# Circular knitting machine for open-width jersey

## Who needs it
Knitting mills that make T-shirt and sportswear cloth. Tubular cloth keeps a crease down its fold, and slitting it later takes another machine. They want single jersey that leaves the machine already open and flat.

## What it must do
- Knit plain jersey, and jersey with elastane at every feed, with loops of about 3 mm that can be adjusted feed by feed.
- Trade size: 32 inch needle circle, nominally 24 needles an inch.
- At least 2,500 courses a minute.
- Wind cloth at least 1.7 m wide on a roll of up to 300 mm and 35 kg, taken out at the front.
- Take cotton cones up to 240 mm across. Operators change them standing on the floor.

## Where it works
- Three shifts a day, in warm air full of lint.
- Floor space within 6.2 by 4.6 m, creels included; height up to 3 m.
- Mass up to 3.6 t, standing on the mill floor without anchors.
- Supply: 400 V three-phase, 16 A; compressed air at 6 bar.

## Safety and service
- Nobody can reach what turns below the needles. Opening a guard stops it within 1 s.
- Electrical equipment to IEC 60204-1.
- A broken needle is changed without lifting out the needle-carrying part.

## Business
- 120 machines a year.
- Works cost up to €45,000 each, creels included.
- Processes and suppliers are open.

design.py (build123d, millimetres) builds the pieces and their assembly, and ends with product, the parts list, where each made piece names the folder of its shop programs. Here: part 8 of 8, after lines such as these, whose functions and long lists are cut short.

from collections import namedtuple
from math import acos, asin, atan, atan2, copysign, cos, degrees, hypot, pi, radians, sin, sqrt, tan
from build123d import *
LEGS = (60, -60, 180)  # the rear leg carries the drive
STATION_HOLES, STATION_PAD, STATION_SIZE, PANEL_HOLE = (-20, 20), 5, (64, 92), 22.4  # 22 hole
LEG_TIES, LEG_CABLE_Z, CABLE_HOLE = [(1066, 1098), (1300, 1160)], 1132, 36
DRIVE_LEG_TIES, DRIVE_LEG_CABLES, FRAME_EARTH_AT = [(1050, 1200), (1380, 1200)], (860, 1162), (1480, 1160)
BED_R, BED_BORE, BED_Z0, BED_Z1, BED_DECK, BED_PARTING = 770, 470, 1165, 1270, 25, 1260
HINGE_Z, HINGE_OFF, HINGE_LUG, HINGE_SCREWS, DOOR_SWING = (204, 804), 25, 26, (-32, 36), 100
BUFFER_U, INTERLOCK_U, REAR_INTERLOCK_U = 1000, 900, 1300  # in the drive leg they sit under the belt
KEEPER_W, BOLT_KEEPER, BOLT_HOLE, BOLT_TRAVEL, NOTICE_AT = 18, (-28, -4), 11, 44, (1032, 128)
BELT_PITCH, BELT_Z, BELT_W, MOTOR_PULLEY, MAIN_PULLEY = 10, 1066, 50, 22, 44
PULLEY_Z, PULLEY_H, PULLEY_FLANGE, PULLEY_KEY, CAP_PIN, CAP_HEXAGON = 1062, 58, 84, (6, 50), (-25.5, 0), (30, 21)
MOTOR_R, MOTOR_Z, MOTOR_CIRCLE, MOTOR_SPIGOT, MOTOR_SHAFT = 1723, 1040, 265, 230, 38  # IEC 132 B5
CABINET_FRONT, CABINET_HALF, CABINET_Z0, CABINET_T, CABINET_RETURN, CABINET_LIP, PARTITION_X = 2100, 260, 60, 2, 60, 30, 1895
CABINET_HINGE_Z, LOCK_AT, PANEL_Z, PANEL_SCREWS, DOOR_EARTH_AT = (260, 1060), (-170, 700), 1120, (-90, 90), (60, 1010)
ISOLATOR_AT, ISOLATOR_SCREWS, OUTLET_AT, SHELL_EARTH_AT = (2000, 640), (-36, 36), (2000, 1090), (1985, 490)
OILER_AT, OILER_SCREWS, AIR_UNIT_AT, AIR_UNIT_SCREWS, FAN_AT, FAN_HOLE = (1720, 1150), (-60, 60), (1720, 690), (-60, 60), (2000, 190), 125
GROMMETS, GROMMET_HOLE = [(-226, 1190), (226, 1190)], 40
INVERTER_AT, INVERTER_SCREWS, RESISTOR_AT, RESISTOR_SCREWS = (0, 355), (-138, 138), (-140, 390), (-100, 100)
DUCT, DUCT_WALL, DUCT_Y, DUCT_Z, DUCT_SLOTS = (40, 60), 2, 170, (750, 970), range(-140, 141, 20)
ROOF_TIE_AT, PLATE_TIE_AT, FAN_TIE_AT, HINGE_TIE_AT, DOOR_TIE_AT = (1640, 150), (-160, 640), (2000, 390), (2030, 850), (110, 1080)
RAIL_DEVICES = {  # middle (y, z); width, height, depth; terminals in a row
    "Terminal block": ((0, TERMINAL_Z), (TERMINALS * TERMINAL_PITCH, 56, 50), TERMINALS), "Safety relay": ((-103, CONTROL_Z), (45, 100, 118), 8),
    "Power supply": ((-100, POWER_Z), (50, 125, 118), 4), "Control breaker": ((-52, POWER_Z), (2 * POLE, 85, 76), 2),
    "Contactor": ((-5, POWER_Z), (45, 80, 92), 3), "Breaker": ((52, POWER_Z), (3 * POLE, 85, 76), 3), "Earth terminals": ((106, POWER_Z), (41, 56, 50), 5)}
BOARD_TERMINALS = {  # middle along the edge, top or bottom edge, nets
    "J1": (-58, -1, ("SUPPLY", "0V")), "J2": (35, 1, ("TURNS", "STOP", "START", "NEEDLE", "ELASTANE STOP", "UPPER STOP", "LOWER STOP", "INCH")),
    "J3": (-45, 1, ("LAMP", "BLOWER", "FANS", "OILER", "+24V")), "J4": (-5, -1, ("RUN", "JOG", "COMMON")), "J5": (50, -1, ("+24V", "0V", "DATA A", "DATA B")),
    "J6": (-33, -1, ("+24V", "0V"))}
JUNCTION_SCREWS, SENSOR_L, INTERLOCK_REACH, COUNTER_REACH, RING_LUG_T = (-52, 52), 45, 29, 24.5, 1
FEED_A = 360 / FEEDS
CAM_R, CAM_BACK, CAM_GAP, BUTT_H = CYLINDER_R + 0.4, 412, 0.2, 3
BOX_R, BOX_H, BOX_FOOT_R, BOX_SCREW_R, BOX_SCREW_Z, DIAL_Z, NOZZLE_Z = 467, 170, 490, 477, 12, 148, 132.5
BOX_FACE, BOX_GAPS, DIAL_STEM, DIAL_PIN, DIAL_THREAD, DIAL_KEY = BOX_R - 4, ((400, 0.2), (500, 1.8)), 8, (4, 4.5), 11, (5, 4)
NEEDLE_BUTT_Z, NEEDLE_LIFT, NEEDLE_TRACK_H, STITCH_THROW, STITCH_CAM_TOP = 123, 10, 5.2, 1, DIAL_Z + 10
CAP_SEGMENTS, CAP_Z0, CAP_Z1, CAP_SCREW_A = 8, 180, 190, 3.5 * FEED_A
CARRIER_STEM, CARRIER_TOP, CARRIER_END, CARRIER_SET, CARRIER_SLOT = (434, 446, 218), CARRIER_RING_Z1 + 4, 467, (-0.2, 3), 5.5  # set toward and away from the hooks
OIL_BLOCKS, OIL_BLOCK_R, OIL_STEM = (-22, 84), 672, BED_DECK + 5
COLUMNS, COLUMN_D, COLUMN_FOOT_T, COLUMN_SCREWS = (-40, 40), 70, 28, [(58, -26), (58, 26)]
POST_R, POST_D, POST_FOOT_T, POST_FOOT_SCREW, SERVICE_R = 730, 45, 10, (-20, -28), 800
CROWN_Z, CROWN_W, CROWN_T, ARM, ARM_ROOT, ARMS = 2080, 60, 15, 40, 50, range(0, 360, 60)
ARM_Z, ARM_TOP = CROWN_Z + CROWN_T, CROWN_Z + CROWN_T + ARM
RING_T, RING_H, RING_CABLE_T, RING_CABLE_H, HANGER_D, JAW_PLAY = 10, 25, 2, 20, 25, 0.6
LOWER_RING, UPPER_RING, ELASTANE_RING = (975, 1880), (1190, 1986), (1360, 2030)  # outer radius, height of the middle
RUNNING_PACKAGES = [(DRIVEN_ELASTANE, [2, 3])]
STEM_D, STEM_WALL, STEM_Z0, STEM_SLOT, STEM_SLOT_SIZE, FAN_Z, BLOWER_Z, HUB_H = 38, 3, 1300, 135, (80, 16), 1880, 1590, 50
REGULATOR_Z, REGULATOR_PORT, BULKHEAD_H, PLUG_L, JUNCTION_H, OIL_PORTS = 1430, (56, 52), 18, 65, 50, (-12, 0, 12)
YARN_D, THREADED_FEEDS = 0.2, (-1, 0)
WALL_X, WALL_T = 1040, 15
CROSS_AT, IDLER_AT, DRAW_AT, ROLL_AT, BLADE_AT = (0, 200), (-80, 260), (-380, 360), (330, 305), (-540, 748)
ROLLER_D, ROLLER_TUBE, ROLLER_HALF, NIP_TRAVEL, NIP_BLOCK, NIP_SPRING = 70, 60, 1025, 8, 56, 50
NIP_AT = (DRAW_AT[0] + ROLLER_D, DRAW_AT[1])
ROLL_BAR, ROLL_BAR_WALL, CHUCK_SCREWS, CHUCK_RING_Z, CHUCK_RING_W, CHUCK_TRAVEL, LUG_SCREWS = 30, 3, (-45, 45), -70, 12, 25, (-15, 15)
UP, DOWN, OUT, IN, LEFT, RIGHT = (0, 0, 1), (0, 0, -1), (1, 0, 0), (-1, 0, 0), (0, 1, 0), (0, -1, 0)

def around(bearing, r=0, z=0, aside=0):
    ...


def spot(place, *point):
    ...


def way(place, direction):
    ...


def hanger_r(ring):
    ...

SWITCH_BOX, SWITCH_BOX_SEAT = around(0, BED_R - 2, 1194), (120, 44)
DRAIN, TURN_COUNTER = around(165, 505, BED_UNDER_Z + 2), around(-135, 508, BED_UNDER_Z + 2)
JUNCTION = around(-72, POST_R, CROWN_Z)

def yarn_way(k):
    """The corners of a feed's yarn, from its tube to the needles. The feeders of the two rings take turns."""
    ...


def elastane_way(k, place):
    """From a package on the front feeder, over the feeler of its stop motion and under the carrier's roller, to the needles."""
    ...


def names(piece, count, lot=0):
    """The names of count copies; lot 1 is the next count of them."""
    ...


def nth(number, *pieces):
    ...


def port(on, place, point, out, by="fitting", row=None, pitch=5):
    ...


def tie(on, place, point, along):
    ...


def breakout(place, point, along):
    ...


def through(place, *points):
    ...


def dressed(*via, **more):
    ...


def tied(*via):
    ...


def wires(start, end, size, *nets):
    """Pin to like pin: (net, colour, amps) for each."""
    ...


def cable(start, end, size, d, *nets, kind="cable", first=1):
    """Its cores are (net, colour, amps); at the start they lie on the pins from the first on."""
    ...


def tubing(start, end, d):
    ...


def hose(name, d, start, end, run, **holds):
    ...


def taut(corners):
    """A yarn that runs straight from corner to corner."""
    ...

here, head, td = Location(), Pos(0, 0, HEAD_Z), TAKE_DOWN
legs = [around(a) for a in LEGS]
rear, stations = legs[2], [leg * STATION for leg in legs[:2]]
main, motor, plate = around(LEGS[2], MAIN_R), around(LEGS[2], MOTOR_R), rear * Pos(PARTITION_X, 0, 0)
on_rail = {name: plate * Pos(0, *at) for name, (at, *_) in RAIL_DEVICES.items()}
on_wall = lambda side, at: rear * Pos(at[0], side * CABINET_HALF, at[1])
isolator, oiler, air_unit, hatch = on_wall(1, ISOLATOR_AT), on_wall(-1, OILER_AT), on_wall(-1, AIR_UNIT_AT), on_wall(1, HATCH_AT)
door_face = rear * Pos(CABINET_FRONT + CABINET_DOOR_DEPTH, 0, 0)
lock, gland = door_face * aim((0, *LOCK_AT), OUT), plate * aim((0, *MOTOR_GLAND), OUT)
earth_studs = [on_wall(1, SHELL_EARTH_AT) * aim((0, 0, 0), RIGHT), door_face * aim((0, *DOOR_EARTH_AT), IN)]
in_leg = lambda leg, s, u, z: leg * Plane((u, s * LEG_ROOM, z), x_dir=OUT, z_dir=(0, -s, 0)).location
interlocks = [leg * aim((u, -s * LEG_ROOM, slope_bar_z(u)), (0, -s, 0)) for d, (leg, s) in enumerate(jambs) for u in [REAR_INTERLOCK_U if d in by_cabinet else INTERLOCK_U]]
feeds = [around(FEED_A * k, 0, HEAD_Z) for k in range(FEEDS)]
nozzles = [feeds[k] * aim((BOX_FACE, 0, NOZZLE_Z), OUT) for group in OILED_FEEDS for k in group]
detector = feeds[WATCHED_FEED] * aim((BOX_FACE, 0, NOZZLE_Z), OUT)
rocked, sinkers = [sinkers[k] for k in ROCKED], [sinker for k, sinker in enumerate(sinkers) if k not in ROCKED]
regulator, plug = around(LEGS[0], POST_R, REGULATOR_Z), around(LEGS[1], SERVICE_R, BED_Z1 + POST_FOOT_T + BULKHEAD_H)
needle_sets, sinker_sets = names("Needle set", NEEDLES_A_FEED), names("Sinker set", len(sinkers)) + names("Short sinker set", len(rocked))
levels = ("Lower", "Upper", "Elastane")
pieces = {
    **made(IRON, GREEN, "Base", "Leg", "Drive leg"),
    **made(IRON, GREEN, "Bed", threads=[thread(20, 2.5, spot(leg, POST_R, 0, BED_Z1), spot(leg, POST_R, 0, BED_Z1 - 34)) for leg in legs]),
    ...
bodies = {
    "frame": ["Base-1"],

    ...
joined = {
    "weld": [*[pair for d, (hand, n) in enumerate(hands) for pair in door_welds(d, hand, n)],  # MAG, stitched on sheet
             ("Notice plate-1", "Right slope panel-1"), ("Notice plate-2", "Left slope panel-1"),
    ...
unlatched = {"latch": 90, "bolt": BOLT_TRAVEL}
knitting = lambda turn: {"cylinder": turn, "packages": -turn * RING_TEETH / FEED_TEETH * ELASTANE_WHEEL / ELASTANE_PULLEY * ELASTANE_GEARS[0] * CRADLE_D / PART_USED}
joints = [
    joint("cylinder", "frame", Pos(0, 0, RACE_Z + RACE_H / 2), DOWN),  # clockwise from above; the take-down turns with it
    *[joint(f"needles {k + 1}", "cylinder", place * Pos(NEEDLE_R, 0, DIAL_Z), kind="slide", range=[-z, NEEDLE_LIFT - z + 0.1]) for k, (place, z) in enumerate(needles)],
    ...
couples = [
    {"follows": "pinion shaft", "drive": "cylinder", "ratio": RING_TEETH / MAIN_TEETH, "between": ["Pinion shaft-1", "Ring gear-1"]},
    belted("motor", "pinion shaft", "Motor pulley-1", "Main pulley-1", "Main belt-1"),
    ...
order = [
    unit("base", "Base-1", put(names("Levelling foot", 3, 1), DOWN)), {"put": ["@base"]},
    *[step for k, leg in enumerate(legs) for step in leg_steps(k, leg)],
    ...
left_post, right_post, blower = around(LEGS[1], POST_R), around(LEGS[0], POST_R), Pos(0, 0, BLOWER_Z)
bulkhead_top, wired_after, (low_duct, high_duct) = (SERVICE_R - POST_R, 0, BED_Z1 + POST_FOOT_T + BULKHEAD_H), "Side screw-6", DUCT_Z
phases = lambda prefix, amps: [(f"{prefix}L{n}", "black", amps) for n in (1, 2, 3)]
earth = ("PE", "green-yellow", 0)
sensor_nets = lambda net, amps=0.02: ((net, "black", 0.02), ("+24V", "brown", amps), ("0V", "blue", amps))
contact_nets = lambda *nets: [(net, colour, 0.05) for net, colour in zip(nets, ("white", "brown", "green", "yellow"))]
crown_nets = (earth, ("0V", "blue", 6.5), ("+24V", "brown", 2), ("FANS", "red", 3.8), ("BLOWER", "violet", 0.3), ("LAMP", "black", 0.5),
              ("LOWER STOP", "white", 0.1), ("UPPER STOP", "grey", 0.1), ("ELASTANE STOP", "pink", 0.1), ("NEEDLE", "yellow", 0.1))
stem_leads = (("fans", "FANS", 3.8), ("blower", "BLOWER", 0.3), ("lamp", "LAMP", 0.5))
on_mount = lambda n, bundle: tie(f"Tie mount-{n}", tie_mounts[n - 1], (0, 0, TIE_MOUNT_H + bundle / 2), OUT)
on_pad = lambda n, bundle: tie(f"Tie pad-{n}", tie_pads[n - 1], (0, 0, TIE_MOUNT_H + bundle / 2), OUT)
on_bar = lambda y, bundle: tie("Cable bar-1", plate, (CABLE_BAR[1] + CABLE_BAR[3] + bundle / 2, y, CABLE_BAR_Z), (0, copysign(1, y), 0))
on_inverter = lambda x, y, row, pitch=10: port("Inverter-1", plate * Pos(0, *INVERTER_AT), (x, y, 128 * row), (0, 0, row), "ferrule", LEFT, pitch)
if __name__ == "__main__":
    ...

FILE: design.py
    on_board = lambda ref: {"board": "Stop-motion board-1", "ref": ref, "out": (0, 0, BOARD_TERMINALS[ref][1])}
    on_button = lambda piece, k, hole: port(f"{piece}-{k + 1}", stations[k], (0, STATION_HOLES[hole], -29), DOWN, "ferrule", LEFT)
    on_sensor = lambda copy, place, reach: port(copy, place, (0, 0, reach - SENSOR_L), DOWN, "lead")
    on_stud = lambda k, out: {**port(f"Earth stud-{k + 1}", earth_studs[k], (0, 0, CABINET_T), UP, "ring M6", UP), "out": way(rear, out)}
    under_bed = lambda *points: [spot(around(*point)) for point in points]
    oil_inlet = lambda k: port(f"Oil distributor-{k + 1}", around(OIL_BLOCKS[k], OIL_BLOCK_R, BED_Z1), (0, 0, -OIL_STEM), DOWN)
    in_duct = lambda *via: dressed(*via, **{"in": "Wiring duct-1"})

    def clamps(device, row, first, count=1):
        """Ferrules in the upper (1) or lower (-1) row of a device on the rails, from that terminal on."""
        _, (width, height, depth), places = RAIL_DEVICES[device]
        pitch = width / places
        return port(f"{device}-1", on_rail[device], (min(depth - 32, 44), pitch * (first - 1 + count / 2) - width / 2, row * height / 2), (0, 0, row), "ferrule", LEFT, pitch)

    def out_of_drive_leg(s):
        return through(rear, (920, 25 * s, 1175), (DRIVE_LEG_CABLES[0], 85 * s, DRIVE_LEG_CABLES[1]), (810, 150 * s, 1150), (640, 165 * s, 1147))

    def under_belt(s):
        return through(rear, (REAR_INTERLOCK_U, 14 * s, BELT_Z + BELT_W + 20), (REAR_INTERLOCK_U, 14 * s, BELT_Z - 10))

    def up_to_post(leg):
        return through(leg, (885, 0, 1135), (915, 0, 1172), (870, 0, 1212), (815, 0, 1226))

    # Terminals: first number and count; plug-in bridges carry +24V, 0V and PE along the row, and put the three interlocks of each side in series.
    strip = {"rear right door": (1, 3), "right side door": (4, 3), "right stop": (7, 4), "right door": (11, 3), "right inch": (14, 2), "oiler": (16, 2), "return": (18, 1), "frame": (19, 1),
             "crown": (20, 10), "station": (30, 3), "counter": (33, 3), "left inch": (36, 2), "left door": (38, 3), "left stop": (41, 4), "left side door": (45, 3), "rear left door": (48, 3)}
    field = lambda *groups: {f"X {name}": clamps("Terminal block", 1, *strip[name]) for name in groups}
    right_field = ("rear right door", "right side door", "right stop", "right door", "right inch", "oiler")
    left_field = ("frame", "crown", "station", "counter", "left inch", "left door", "left stop", "left side door", "rear left door")
    guarded = {"right": {"rear right door": 1, "right side door": 4, "right door": 0}, "left": {"rear left door": 5, "left side door": 2, "left door": 3}}  # leaves, from the supply on
    on_interlocks = lambda side: {name: on_sensor(f"Door interlock-{d + 1}", interlocks[d], INTERLOCK_REACH) for name, d in guarded[side].items()}
    in_series = lambda side: [cable(f"X {name}", name, 0.34, 4.7, (name.upper(), "black", 0.06), (supply.upper(), "brown", 0.06), ("0V", "blue", 0.02))
                              for name, supply in zip(guarded[side], ("+24V", *guarded[side]))]
    # Where wires leave the duct: end, duct, slot, upward (1) or downward (-1), cut length.
    exits = [("plate", low_duct, -140, -1, 125), ("supply", low_duct, -100, -1, 60), ("outputs", low_duct, -100, 1, 68), ("J1", low_duct, -20, 1, 65), ("coil", low_duct, 0, -1, 82),
             ("J6", low_duct, 0, 1, 67), ("J4", low_duct, 20, 1, 69), ("earth", low_duct, 100, -1, 172), ("inputs", high_duct, -100, -1, 69), ("X7", high_duct, -100, 1, 78),
             ("X14", high_duct, -60, 1, 76), ("X22", high_duct, -20, 1, 74), ("J3", high_duct, -20, -1, 68), ("X26", high_duct, 20, 1, 74), ("J2", high_duct, 80, -1, 68), ("X36", high_duct, 80, 1, 76)]
    forks = {z: sorted({min(y, last) for _, duct, y, *_ in exits if duct == z}) for z, last in zip(DUCT_Z, (20, 80))}
    fork_of = lambda z, y: f"duct {z} {min(y, forks[z][-1])}"
    by_slot = lambda z, y, side: through(plate, (DUCT[1] / 2, y, z), (DUCT[1] / 2, y, z + side * (DUCT[0] / 2 + 8)))

    # Supplies: 400 V three-phase 16 A from the mill, through main switch, breaker and contactor to the inverter and the motor (12.5 A);
    # through the control breaker to the power supply, 24 V 10 A for safety relay and stop-motion board; air at 6 bar through the air unit to oiler and blower.
    # The emergency stops (two channels, in series) and the interlocks of all six leaves open the safety relay, which drops the contactor; the inverter brakes on its resistor in 0.5 s, then shuts off its torque.
    # The board reads start, stop, inch, turn counter, needle detector and stop motions; it runs the inverter, oiler, fans, blower and lamp, and feeds panel and filter fan.
    harnesses = [
        {"name": "Mains cable", "ends": {"mill": {"by": "open", **breakout(isolator, (0, 20, -300), UP), "out": UP}, "switch": port("Main switch-1", isolator, (0, 20, -84), DOWN, "lead")},
         "runs": [["mill", 220, "switch"]],
         "cables": [cable("mill", "switch", 4, 11.5, ("L1", "brown", 16), ("L2", "black", 16), ("L3", "grey", 16), earth)]},
        {"name": "Mains feed", "after": wired_after,
         "ends": {"switch": port("Main switch-1", isolator, (0, -5, 0), RIGHT, "ferrule", OUT, 8), "breaker": clamps("Breaker", -1, 1, 3), "earth": clamps("Earth terminals", -1, 5)},
         "holds": {"fork": breakout(plate, (44, 165, 550), RIGHT)},
         "runs": [dressed("switch", 183, *through(plate, (105, 205, ISOLATOR_AT[1]), (44, 205, 550)), "fork"), dressed("fork", 145, spot(plate, 44, 52, 550), "breaker"), ["fork", 80, "earth"]],
         "wires": [*wires("switch", "breaker", 4, *phases("1", 16)), ["PE", "switch.4", "earth.1", "4 mm2 green-yellow", 0]]},
        {"name": "Breaker links", "after": "Breaker-1",
         "ends": {"breaker": clamps("Breaker", 1, 1, 3), "contactor": clamps("Contactor", 1, 1, 3), "control": clamps("Control breaker", 1, 1, 2)},
         "holds": {"fork": breakout(plate, (70, 22, 715), RIGHT)},
         "runs": [["breaker", 56, "fork", 56, "contactor"], ["fork", 100, "control"]],
         "wires": wires("breaker", "contactor", 4, *phases("2", 15)) + wires("breaker", "control", 4, *phases("2", 0.8)[:2])},
        {"name": "Inverter feed", "after": wired_after, "ends": {"contactor": clamps("Contactor", -1, 1, 3), "inverter": on_inverter(100, -5, 1)},
         "runs": [["contactor", 125, "inverter"]], "wires": wires("contactor", "inverter", 4, *phases("3", 15))},
        {"name": "Control feed", "after": wired_after, "ends": {"breaker": clamps("Control breaker", -1, 1, 2), "supply": clamps("Power supply", -1, 3, 2)},
         "runs": [["breaker", 85, spot(plate, 44, -68, 545), "supply"]], "wires": wires("breaker", "supply", 1.5, *phases("4", 0.8)[:2])},
        {"name": "Earth leads", "after": "Main switch-1",
         "ends": {"bar": clamps("Earth terminals", -1, 1, 3), "supply": clamps("Power supply", -1, 1), "inverter": on_inverter(100, 45, 1), "shell": on_stud(0, IN)},
         "holds": {"fork": breakout(plate, (18, 98, 560), DOWN), "plate": on_pad(7, 4)},
         "runs": [["bar", 44, "fork", 135, "inverter"], dressed("fork", 297, *through(plate, (18, 98, 522), (18, -90, 522), (44, -119, 530)), "supply"), ["fork", 95, "plate", 135, "shell"]],
         "wires": [["PE", f"bar.{k + 1}", f"{end}.1", f"{size} mm2 green-yellow", 0] for k, (end, size) in enumerate((("supply", 1.5), ("inverter", 4), ("shell", 4)))]},
        {"name": "Motor cable", "after": wired_after,
         "ends": {"inverter": on_inverter(125, 0, -1), "motor": port("Motor case-1", motor * Pos(0, 0, MOTOR_Z), (0, 160, -190), DOWN, "lead")},
         "holds": {"gland": {"by": "Motor gland-1", **breakout(gland, (0, 0, 7), DOWN)}},
         "runs": [["inverter", 220, "gland", 820, "motor"]],
         "cables": [cable("inverter", "motor", 2.5, 10.1, ("U", "brown", 12.5), ("V", "black", 12.5), ("W", "grey", 12.5), earth, kind="screened cable")]},
        {"name": "Resistor leads", "after": wired_after,
         "ends": {"resistor": port("Brake resistor-1", plate * Pos(0, *RESISTOR_AT), (20, 0, -88), DOWN, "lead"), "inverter": on_inverter(100, -45, -1)},
         "runs": [["resistor", 200, "inverter"]], "wires": wires("resistor", "inverter", 1.5, ("DC+", "white silicone", 1.6), ("CHOPPER", "white silicone", 1.6))},
        {"name": "Control wiring", "after": wired_after,
         "ends": {"supply": clamps("Power supply", 1, 1, 4), "outputs": clamps("Safety relay", -1, 1, 8), "inputs": clamps("Safety relay", 1, 1, 8), "earth": clamps("Earth terminals", 1, 1, 2),
                  "coil": port("Contactor-1", on_rail["Contactor"], (18, 0, 40), UP, "ferrule", LEFT, 15), "inverter": on_inverter(148, -40, 1, 5),
                  "fan": port("Filter fan-1", on_wall(-1, FAN_AT), (0, 30, FAN_HOLE / 2 - 0.3), UP, "lead"), **{ref: on_board(ref) for ref in ("J1", "J2", "J3", "J4", "J6")},
                  **{f"X{first}": clamps("Terminal block", -1, first, count) for first, count in ((7, 5), (14, 6), (22, 4), (26, 8), (36, 9))}},
         "holds": {**{fork_of(z, y): breakout(plate, (DUCT[1] / 2, y - 12, z), LEFT) for z in DUCT_Z for y in forks[z]}, "plate": on_pad(3, 6), "wall": on_pad(4, 3)},
         "runs": [in_duct(fork_of(low_duct, -140), 287, *through(plate, *[(DUCT[1] / 2, -DUCT_Y, z) for z in DUCT_Z]), fork_of(high_duct, -100)),
                  *[in_duct(fork_of(z, a), b - a, fork_of(z, b)) for z in DUCT_Z for a, b in zip(forks[z], forks[z][1:])],
                  *[dressed(fork_of(z, y), length, *by_slot(z, y, side), end) for end, z, y, side, length in exits],
                  {"via": ["plate", 275, "inverter"], "cover": "sleeve"}, {"via": ["plate", 298, "wall", 145, "fan"], "cover": "twisted"}],
         "wires": [[net, start, end, f"{size} mm2 {'green-yellow' if net == 'PE' else 'blue'}", amps] for size, amps, group in (
             (2.5, 8, (("SUPPLY", "supply.1", "J1.1"), ("0V", "supply.3", "X14.5"))),
             (2.5, 0, (("PE", "earth.1", "X14.6"),)),
             (1.5, 1, (("SUPPLY", "supply.2", "outputs.1"), ("0V", "supply.4", "J1.2"), ("0V", "supply.4", "outputs.2"))),
             (1, 3.8, (("FANS", "J3.3", "X22.2"),)),
             (1, 2, (("+24V", "J3.5", "X22.1"),)),
             (0.75, 0.8, (("OILER", "J3.4", "X14.3"), ("BLOWER", "J3.2", "X22.3"), ("LAMP", "J3.1", "X22.4"))),
             (0.5, 0.2, (("COIL", "outputs.3", "coil.1"), ("0V", "outputs.4", "coil.2"), ("+24V", "J6.1", "fan.1"), ("0V", "J6.2", "fan.2"))),
             (0.5, 0.05, (("STO A", "outputs.5", "inverter.4"), ("STO B", "outputs.6", "inverter.5"), ("STO RETURN", "outputs.7", "inverter.6"),
                          *[(net, f"J4.{k + 1}", f"inverter.{k + 1}") for k, net in enumerate(BOARD_TERMINALS["J4"][2])],
                          ("TEST A", "inputs.1", "X7.1"), ("TEST B", "inputs.2", "X7.2"), ("LINK A", "X7.3", "X36.6"), ("LINK B", "X7.4", "X36.7"),
                          ("SAFE A", "X36.8", "inputs.3"), ("SAFE B", "X36.9", "inputs.4"), ("RIGHT DOOR", "X7.5", "inputs.5"), ("LEFT DOOR", "X36.3", "inputs.6"), ("START", "X26.5", "inputs.7"),
                          *[(net, f"J2.{k + 1}", pin) for k, (net, pin) in enumerate(zip(BOARD_TERMINALS["J2"][2], [f"X26.{n}" for n in (8, 6, 5, 4, 3, 2, 1)] + ["X36.1"]))])))
             for net, start, end in group]},
        {"name": "Door loom", "after": wired_after,
         "ends": {"J5": on_board("J5"), "earth": clamps("Earth terminals", 1, 5), "panel": port("Control panel-1", door_face, (-6, 0, PANEL_Z), IN, "ferrule", LEFT, 3.8), "door": on_stud(1, UP)},
         "holds": {"duct": breakout(plate, (DUCT[1] / 2, 125, low_duct), LEFT), "wall": on_pad(5, 7), "leaf": on_pad(6, 7)},
         "runs": [dressed("duct", 100, *by_slot(low_duct, 80, 1), "J5"), dressed("duct", 108, *by_slot(low_duct, 100, -1), "earth"),
                  dressed("duct", 262, *by_slot(low_duct, 140, 1), *through(plate, (90, 140, 795), (HINGE_TIE_AT[0] - PARTITION_X, 247, 795)), "wall", cover="twisted"),
                  {"via": ["wall", 365, "leaf"], "cover": "spiral"}, {"via": ["leaf", 148, "panel"], "cover": "twisted"}, ["leaf", 130, "door"]],
         "wires": wires("earth", "door", 4, earth) + wires("J5", "panel", 0.5, *zip(BOARD_TERMINALS["J5"][2], ("brown", "blue", "white", "grey"), (0.4, 0.4, 0.02, 0.02)))},
        {"name": "Right loom", "after": wired_after,
         "ends": {**field(*right_field), "right stop": on_button("Emergency stop", 0, 0), "right inch": on_button("Inch button", 0, 1),
                  **on_interlocks("right"), "oiler": port("Oiler-1", oiler, (10, 5, 0), LEFT, "ferrule", UP),
                  "oil": port("Oiler-1", oiler, (-6, 5, -9), LEFT), "distributor": oil_inlet(1), "air": port("Air unit-1", air_unit, (0, 5, 0), LEFT),
                  "union": port("Air union-1", legs[0], (SERVICE_R, 0, BED_Z1), DOWN)},
         "holds": {"strip": on_bar(-135, 13), "behind": on_pad(8, 13), "roof": on_pad(1, 10), **{f"tie {n}": on_mount(n, 16) for n in (1, 2, 5, 6, 7)},
                   "root": breakout(legs[0], (820, 0, LEG_CABLE_Z), OUT), **{f"tie {n}": on_mount(n, 9) for n in (13, 14)}},
         "runs": [*[[f"X {name}", length, "strip"] for name, length in zip(right_field, (100, 100, 108, 120, 134, 148))],
                  tied("strip", 215, spot(plate, 0, *GROMMETS[0]), "behind", 210, "roof", 335, "tie 1", 335, "tie 2", 680, *out_of_drive_leg(-1), "tie 5", 292, "tie 6", 272, "tie 7",
                       555, spot(legs[0], 700, 0, LEG_CABLE_Z), "root", 270, "tie 13", 255, "tie 14"),
                  ["tie 14", 210, "right stop"], ["tie 14", 190, "right inch"], ["root", 125, "right door"], ["root", 125, "right side door"],
                  ["tie 1", 290, *under_belt(-1), "rear right door"], ["root", 310, *up_to_post(legs[0]), "union"], ["tie 7", 225, "distributor"],
                  ["behind", 112, "oiler"], ["oil", 195, "roof"], ["air", 690, *through(rear, (1740, -215, 800), (1760, -215, 1150)), "roof"]],
         "cables": [cable("X right stop", "right stop", 0.5, 5.7, *contact_nets("TEST A", "TEST B", "LINK A", "LINK B")), cable("X right inch", "right inch", 0.5, 5, *contact_nets("INCH", "+24V")),
                    *in_series("right"), cable("X oiler", "oiler", 0.75, 5.6, ("OILER", "brown", 0.8), ("0V", "blue", 0.8)),
                    tubing("air", "union", 8), tubing("oil", "distributor", 4)]},
        {"name": "Left loom", "after": wired_after,
         "ends": {**field(*left_field), "left stop": on_button("Emergency stop", 1, 0), "left inch": on_button("Inch button", 1, 1),
                  **on_interlocks("left"), "counter": on_sensor("Turn counter-1", TURN_COUNTER, COUNTER_REACH),
                  "station": {**port("Switch box-1", SWITCH_BOX, (0, 0, 0), IN, "ferrule", LEFT, 3), "fitted_in_place": True},
                  "crown": port("Feeder socket-1", legs[1], (SERVICE_R, 0, BED_Z1), DOWN, "lead"),
                  "frame": port("Earth screw-1", in_leg(rear, 1, *FRAME_EARTH_AT), (0, 0, 0), OUT, "ring M6", UP), "oil": port("Oiler-1", oiler, (-6, 5, 9), LEFT), "distributor": oil_inlet(0)},
         "holds": {"bar": on_bar(56, 13), "strip": on_bar(135, 19), "roof": on_pad(2, 19), **{f"tie {n}": on_mount(n, 19) for n in (3, 4, 8, 9, 10)},
                   "root": breakout(legs[1], (820, 0, LEG_CABLE_Z), OUT), **{f"tie {n}": on_mount(n, 9) for n in (11, 12, 15, 16)}},
         "runs": [["X frame", 145, "bar"], ["X crown", 120, "bar"], *[[f"X {name}", length, "strip"] for name, length in zip(left_field[2:], (156, 142, 130, 120, 108, 100, 100))],
                  tied("bar", 80, "strip", 412, spot(plate, 0, *GROMMETS[1]), "roof", 320, "tie 3", 335, "tie 4", 640, *out_of_drive_leg(1), "tie 8", 365, "tie 9", 313, "tie 10",
                       495, spot(legs[1], 700, 0, LEG_CABLE_Z), "root", 270, "tie 15", 255, "tie 16"), tied("tie 10", 355, "tie 11", 295, *under_bed((COLUMNS[0], 570, 1135)), "tie 12"),
                  ["tie 16", 190, "left stop"], ["tie 16", 210, "left inch"], ["root", 125, "left door"], ["root", 125, "left side door"],
                  ["tie 3", 290, *under_belt(1), "rear left door"], ["root", 415, *up_to_post(legs[1]), "crown"], ["roof", 215, "frame"],
                  ["oil", 525, spot(rear, 1600, -40, 1215), "tie 3"], ["tie 8", 260, *under_bed((-140, 560, 1118), (-136, 525, 1112)), "counter"],
                  ["tie 12", 430, *under_bed((-12, 620, 1152), (0, 715, 1190)), "station"], ["tie 12", 190, "distributor"]],
         "wires": wires("X frame", "frame", 4, earth),
         "cables": [cable("X left stop", "left stop", 0.5, 5.7, *contact_nets("LINK A", "LINK B", "SAFE A", "SAFE B")), cable("X left inch", "left inch", 0.5, 5, *contact_nets("INCH", "+24V")),
                    *in_series("left"), cable("X counter", "counter", 0.34, 4.7, *sensor_nets("TURNS")),
                    cable("X station", "station", 0.5, 5.1, *contact_nets("START", "STOP", "+24V")), cable("X crown", "crown", 1.0, 10.3, *crown_nets, kind="control cable"),
                    tubing("oil", "distributor", 4)]},
        {"name": "Crown cable",
         "ends": {"box": port("Junction box-1", JUNCTION, (0, 0, -JUNCTION_H), DOWN, "lead"),
                  "plug": {**port("Feeder socket-1", plug, (0, 0, PLUG_L), UP, "M23 12"), "drawn": "Feeder plug-1"}},
         "holds": {name: tie("Post-2", left_post, (POST_D / 2 + 13, 0, z), DOWN) for name, z in (("high", 1780), ("middle", 1630), ("low", 1480))},
         "runs": [{"via": ["box", 320, "high", 150, "middle", 150, "low", 124, "plug"], "cover": "green conduit 20"}],
         "cables": [cable("box", "plug", 1.0, 10.3, *crown_nets, kind="control cable")]},
        {"name": "Stem leads",
         "ends": {"box": port("Junction box-1", JUNCTION, (-32, 0, -JUNCTION_H / 2), IN, "ferrule"), "fans": port("Fan hub-1", here, (0, 45, FAN_Z + HUB_H), UP, "ferrule"),
                  "blower": port("Blower hub-1", blower, (-8, 31, HUB_H), UP, "ferrule"), "lamp": port("Cloth lamp-1", here, (0, 0, STEM_Z0), UP, "lead")},
         "holds": {**{name: tie("Crown arm-6", legs[1], (r, 0, ARM_TOP + 6), IN) for name, r in (("outer", 450), ("middle", 325), ("inner", 200))},
                   "upper": {"at": (-7, 0, CROWN_Z), "along": DOWN}, "lower": {"at": (-7, 0, BLOWER_Z + 230), "along": DOWN}},
         "runs": [["box", 305, "outer", 125, "middle", 125, "inner", 260, (-40, -4, ARM_TOP + 28), "upper", 265, "lower", 530, "lamp"],
                  ["upper", 165, (0, STEM_D / 2, FAN_Z + STEM_SLOT), "fans"], ["lower", 195, spot(blower, -4.5, STEM_D / 2, STEM_SLOT), "blower"]],
         "cables": [cable("box", end, 0.75, 5.6, (net, "brown", amps), ("0V", "blue", amps), first=2 * k + 1) for k, (end, net, amps) in enumerate(stem_leads)]},
        {"name": "Ring leads",
         "ends": {"box": port("Junction box-1", JUNCTION, (32, 0, -JUNCTION_H / 2), OUT, "lead"),
                  **{tier: port(f"{tier} ring cable-1", around(a, *ring), (RING_CABLE_T, 0, 0), OUT, "lead")
                     for tier, ring, a in zip(levels, (LOWER_RING, UPPER_RING, ELASTANE_RING), (LEGS[1], LEGS[1], LEGS[1] - 2))}},
         "holds": {name: tie("Crown arm-6", legs[1], (r, -ARM / 2 - bundle / 2, ARM_Z + ARM / 2), OUT)
                   for name, r, bundle in (("inner", 900, 12), ("second", 1010, 10), ("middle", 1120, 10), ("fourth", 1205, 6), ("outer", 1280, 6))}
         | {"hanger": tie("Upper hanger-6", legs[1], (hanger_r(UPPER_RING), -HANGER_D / 2 - 3, UPPER_RING[1] + 60), DOWN)},
         "runs": [["box", 240, "inner", 111, "second", 110, "middle", 86, "fourth", 75, "outer", 240, "Elastane"], ["inner", 320, "Lower"], ["middle", 100, "hanger", 150, "Upper"]],
         "cables": [cable("box", tier, 0.75, 5.9, *sensor_nets(f"{tier.upper()} STOP", 0.7), first=3 * k + 1) for k, tier in enumerate(levels)]},
        {"name": "Detector lead",
         "ends": {"box": port("Junction box-1", JUNCTION, (-10, -28, -JUNCTION_H), DOWN, "lead"), "detector": port("Needle detector-1", detector, (0, 0, 22), UP, "lead")},
         "holds": {name: tie("Post-2", left_post, (0, -POST_D / 2 - 2.5, z), DOWN) for name, z in (("high", 1800), ("middle", 1660), ("low", 1520))},
         "runs": [["box", 320, "high", 140, "middle", 140, "low", 380, "detector"]], "cables": [cable("box", "detector", 0.34, 4.7, *sensor_nets("NEEDLE"))]},
        hose("Oiler air", 8, port("Air unit-1", air_unit, (0, -30, 41), UP), port("Oiler-1", oiler, (0, -30, -156), DOWN), [268]),
        {"after": "Air regulator-1",
         **hose("Air feed", 8, port("Air union-1", right_post, bulkhead_top, UP), port("Air regulator-1", regulator, (REGULATOR_PORT[0], 0, -REGULATOR_PORT[1]), DOWN), [84])},
        hose("Blower air", 8, port("Air regulator-1", regulator, (REGULATOR_PORT[0], 0, REGULATOR_PORT[1]), UP), port("Blower hub-1", blower, (6, 31, HUB_H), UP),
             [375, "post", 545, spot(right_post, 55, 25, 2040), spot(right_post, 0, 30, ARM_Z + ARM / 2), "outer", 300, "inner", 720, (40, -6, ARM_TOP + 24), (8, -4, CROWN_Z),
              spot(blower, 8, -4, 230), spot(blower, 3.5, STEM_D / 2, STEM_SLOT)],
             post=tie("Post-1", right_post, (POST_D / 2 + 4, 0, 1850), UP), outer=tie("Crown arm-2", legs[0], (500, 0, ARM_TOP + 4), IN),
             inner=tie("Crown arm-2", legs[0], (200, 0, ARM_TOP + 4), IN)),
        *[hose(f"Oil line {k + 1}", 4, port(f"Oil distributor-{k // 3 + 1}", around(OIL_BLOCKS[k // 3], OIL_BLOCK_R, BED_Z1), (0, OIL_PORTS[k % 3], 20), UP),
               port(f"Oil nozzle-{k + 1}", nozzle, (0, 0, 14), UP), [length]) for k, (nozzle, length) in enumerate(zip(nozzles, (320, 285, 270, 275, 270, 270)))],
    ]

    product = {
        "name": "Open-width single jersey circular knitting machine",
        "yearly": 120,
        "pieces": pieces,
        "bodies": bodies,
        "joins": [[a, b, kind] for kind, pairs in joined.items() for a, b in pairs],
        "joints": joints,
        "couples": couples,
        "followers": [{"joint": f"{kind} {k + 1}", "between": [c, cam], "toward": -1}
                      for kind, sets, cam in (("needles", needle_sets, "Raising cam-1"), ("sinkers", sinker_sets, "Sinker cam-1")) for k, c in enumerate(sets)]
        + [{"joint": f"sinker {k + 1}.{motion}", "between": [c, *cams], "toward": toward} for k, c in enumerate(names("Sinker", len(rocked)))
           for motion, cams, toward in (("slide", names("Sinker cam", CAP_SEGMENTS), -1), ("turn", ["Rocking ring-1"], 1))]
        + [{"joint": "nip", "between": nth(1, "Nip block", "Release shaft"), "toward": -1}],
        "loops": [{"between": ["stitch cam", "stitch dial"], "type": "slot", "at": spot(feeds[0], CAM_BACK + 4, -STITCH_THROW, DIAL_Z), "axis": way(feeds[0], OUT), "along": way(feeds[0], LEFT)}],
        "springs": [{"copy": f"Nip spring-{n}", "from": ["nip", spot(td, x, NIP_AT[0] + NIP_BLOCK / 2, NIP_AT[1])],
                     "to": ["cylinder", spot(td, x, NIP_AT[0] + NIP_BLOCK / 2 + NIP_SPRING, NIP_AT[1])]} for n, x in ((1, WALL_X + WALL_T / 2), (2, -WALL_X - WALL_T / 2))],
        "stops": [{"joint": name, "at": at, "between": pair} for name, at, *pair in (
            ("right door", 0, "Right hinge stile-1", "Door buffer-1"), ("right door", DOOR_SWING, "Right hinge knuckle-1", "Right hinge leaf-1"),
            ("left door", 0, "Left hinge stile-1", "Door buffer-4"), ("left door", DOOR_SWING, "Left hinge knuckle-1", "Left hinge leaf-1"),
            ("cabinet door", 0, "Cabinet door-1", "Door seal-1"), ("cabinet door", DOOR_SWING, "Right hinge knuckle-7", "Right hinge leaf-7"),
            ("latch", 0, "Latch lever-1", "Latch keeper-1"), ("latch", 90, "Latch lever-1", "Latch plate-1"),
            ("bolt", 0, "Door bolt-1", "Bolt barrel-1"), ("bolt", BOLT_TRAVEL, "Door bolt-1", "Bolt barrel-1"),
            *[(f"chuck ring {n}", at, *nth(n, "Chuck ring", "Chuck head")) for n in (1, 2) for at in (0, CHUCK_TRAVEL)],
            *[("carrier", at, "Yarn carrier-1", "Carrier screw-1") for at in CARRIER_SET],
            ("nip", 0, "Roller cover-2", "Roller cover-1"), ("nip", NIP_TRAVEL, "Nip block-1", "Drive wall-1"))],
        "drives": [{"joint": "cylinder", "by": nth(1, "Motor case", "Motor shaft"), "rated": 1550, "peak": 2300, "speed": 180, "brake": False},  # 54.7 N m x 30 x 0.95
                   {"joint": "fans", "by": nth(1, "Fan hub", "Fan carrier"), "rated": 2, "peak": 4, "speed": 36, "brake": False},
                   {"joint": "blower", "by": nth(1, "Blower hub", "Blower arm"), "rated": 0.6, "peak": 1.2, "speed": 60, "brake": False}],
        "tools": [{"on": "Roll bar-1", "at": spot(td, 0, *ROLL_AT), "payload_kg": 40}],
        "fills": [{"in": "Bed-1", "of": "gear oil ISO VG 68", "litres": 3.5}],
        "harnesses": harnesses,
        "cables": [taut(corners) for k, place in zip(THREADED_FEEDS, RUNNING_PACKAGES[0][1]) for corners in (yarn_way(k), elastane_way(k, place))],
        "order": order,
        "show": [{"light": True, "seconds": 0.3},
                 {"move": knitting(2 * FEED_A), "seconds": 1, "steady": True},
                 {"move": {**knitting(360), "fans": 105, "blower": 175, "spreader 1": -640, "spreader 2": 640}, "seconds": 3, "steady": True},
                 {"move": unlatched, "seconds": 0.6},
                 {"move": {"right door": 90, "left door": 90}, "seconds": 1.6}],
        "spec": {"grams": 3200000,  # an estimate for machine and creels, without oil
                 "size": [5480, 3910, 2553], "volts": 400, "watts": 5750, "rpm": 30,
                 "loads": [{"joint": "cylinder", "newton_metres": 1550}, {"on": "Roll bar-1", "newtons": 400, "way": DOWN, "at": spot(td, 0, *ROLL_AT)},
                           {"on": "Roller cover-1", "newtons": 400, "way": UP, "at": spot(td, 0, *DRAW_AT)}],
                 "work": [{"drive": "stitch dial", "by": "hand", "out": "stitch cam", "travel": 2 * STITCH_THROW, "newtons": 20}],
                 "flows": [{"of": "oil", "bar": 0.5, "in": spot(nozzles[0], 0, 0, 12), "out": spot(nozzles[0], 0, 0, CAM_BACK + 8 - BOX_FACE), "bore": 1.2}],
                 "mates": [["Motor case-1", "IEC 132 B5 motor", spot(motor, 0, 0, MOTOR_Z), UP], ["Motor pulley-1", "keyed hub 38", spot(motor, 0, 0, PULLEY_Z), DOWN],
                           ["Main pulley-1", "keyed hub 35"], ["Button plate-1", "22 hole"]]},
    }
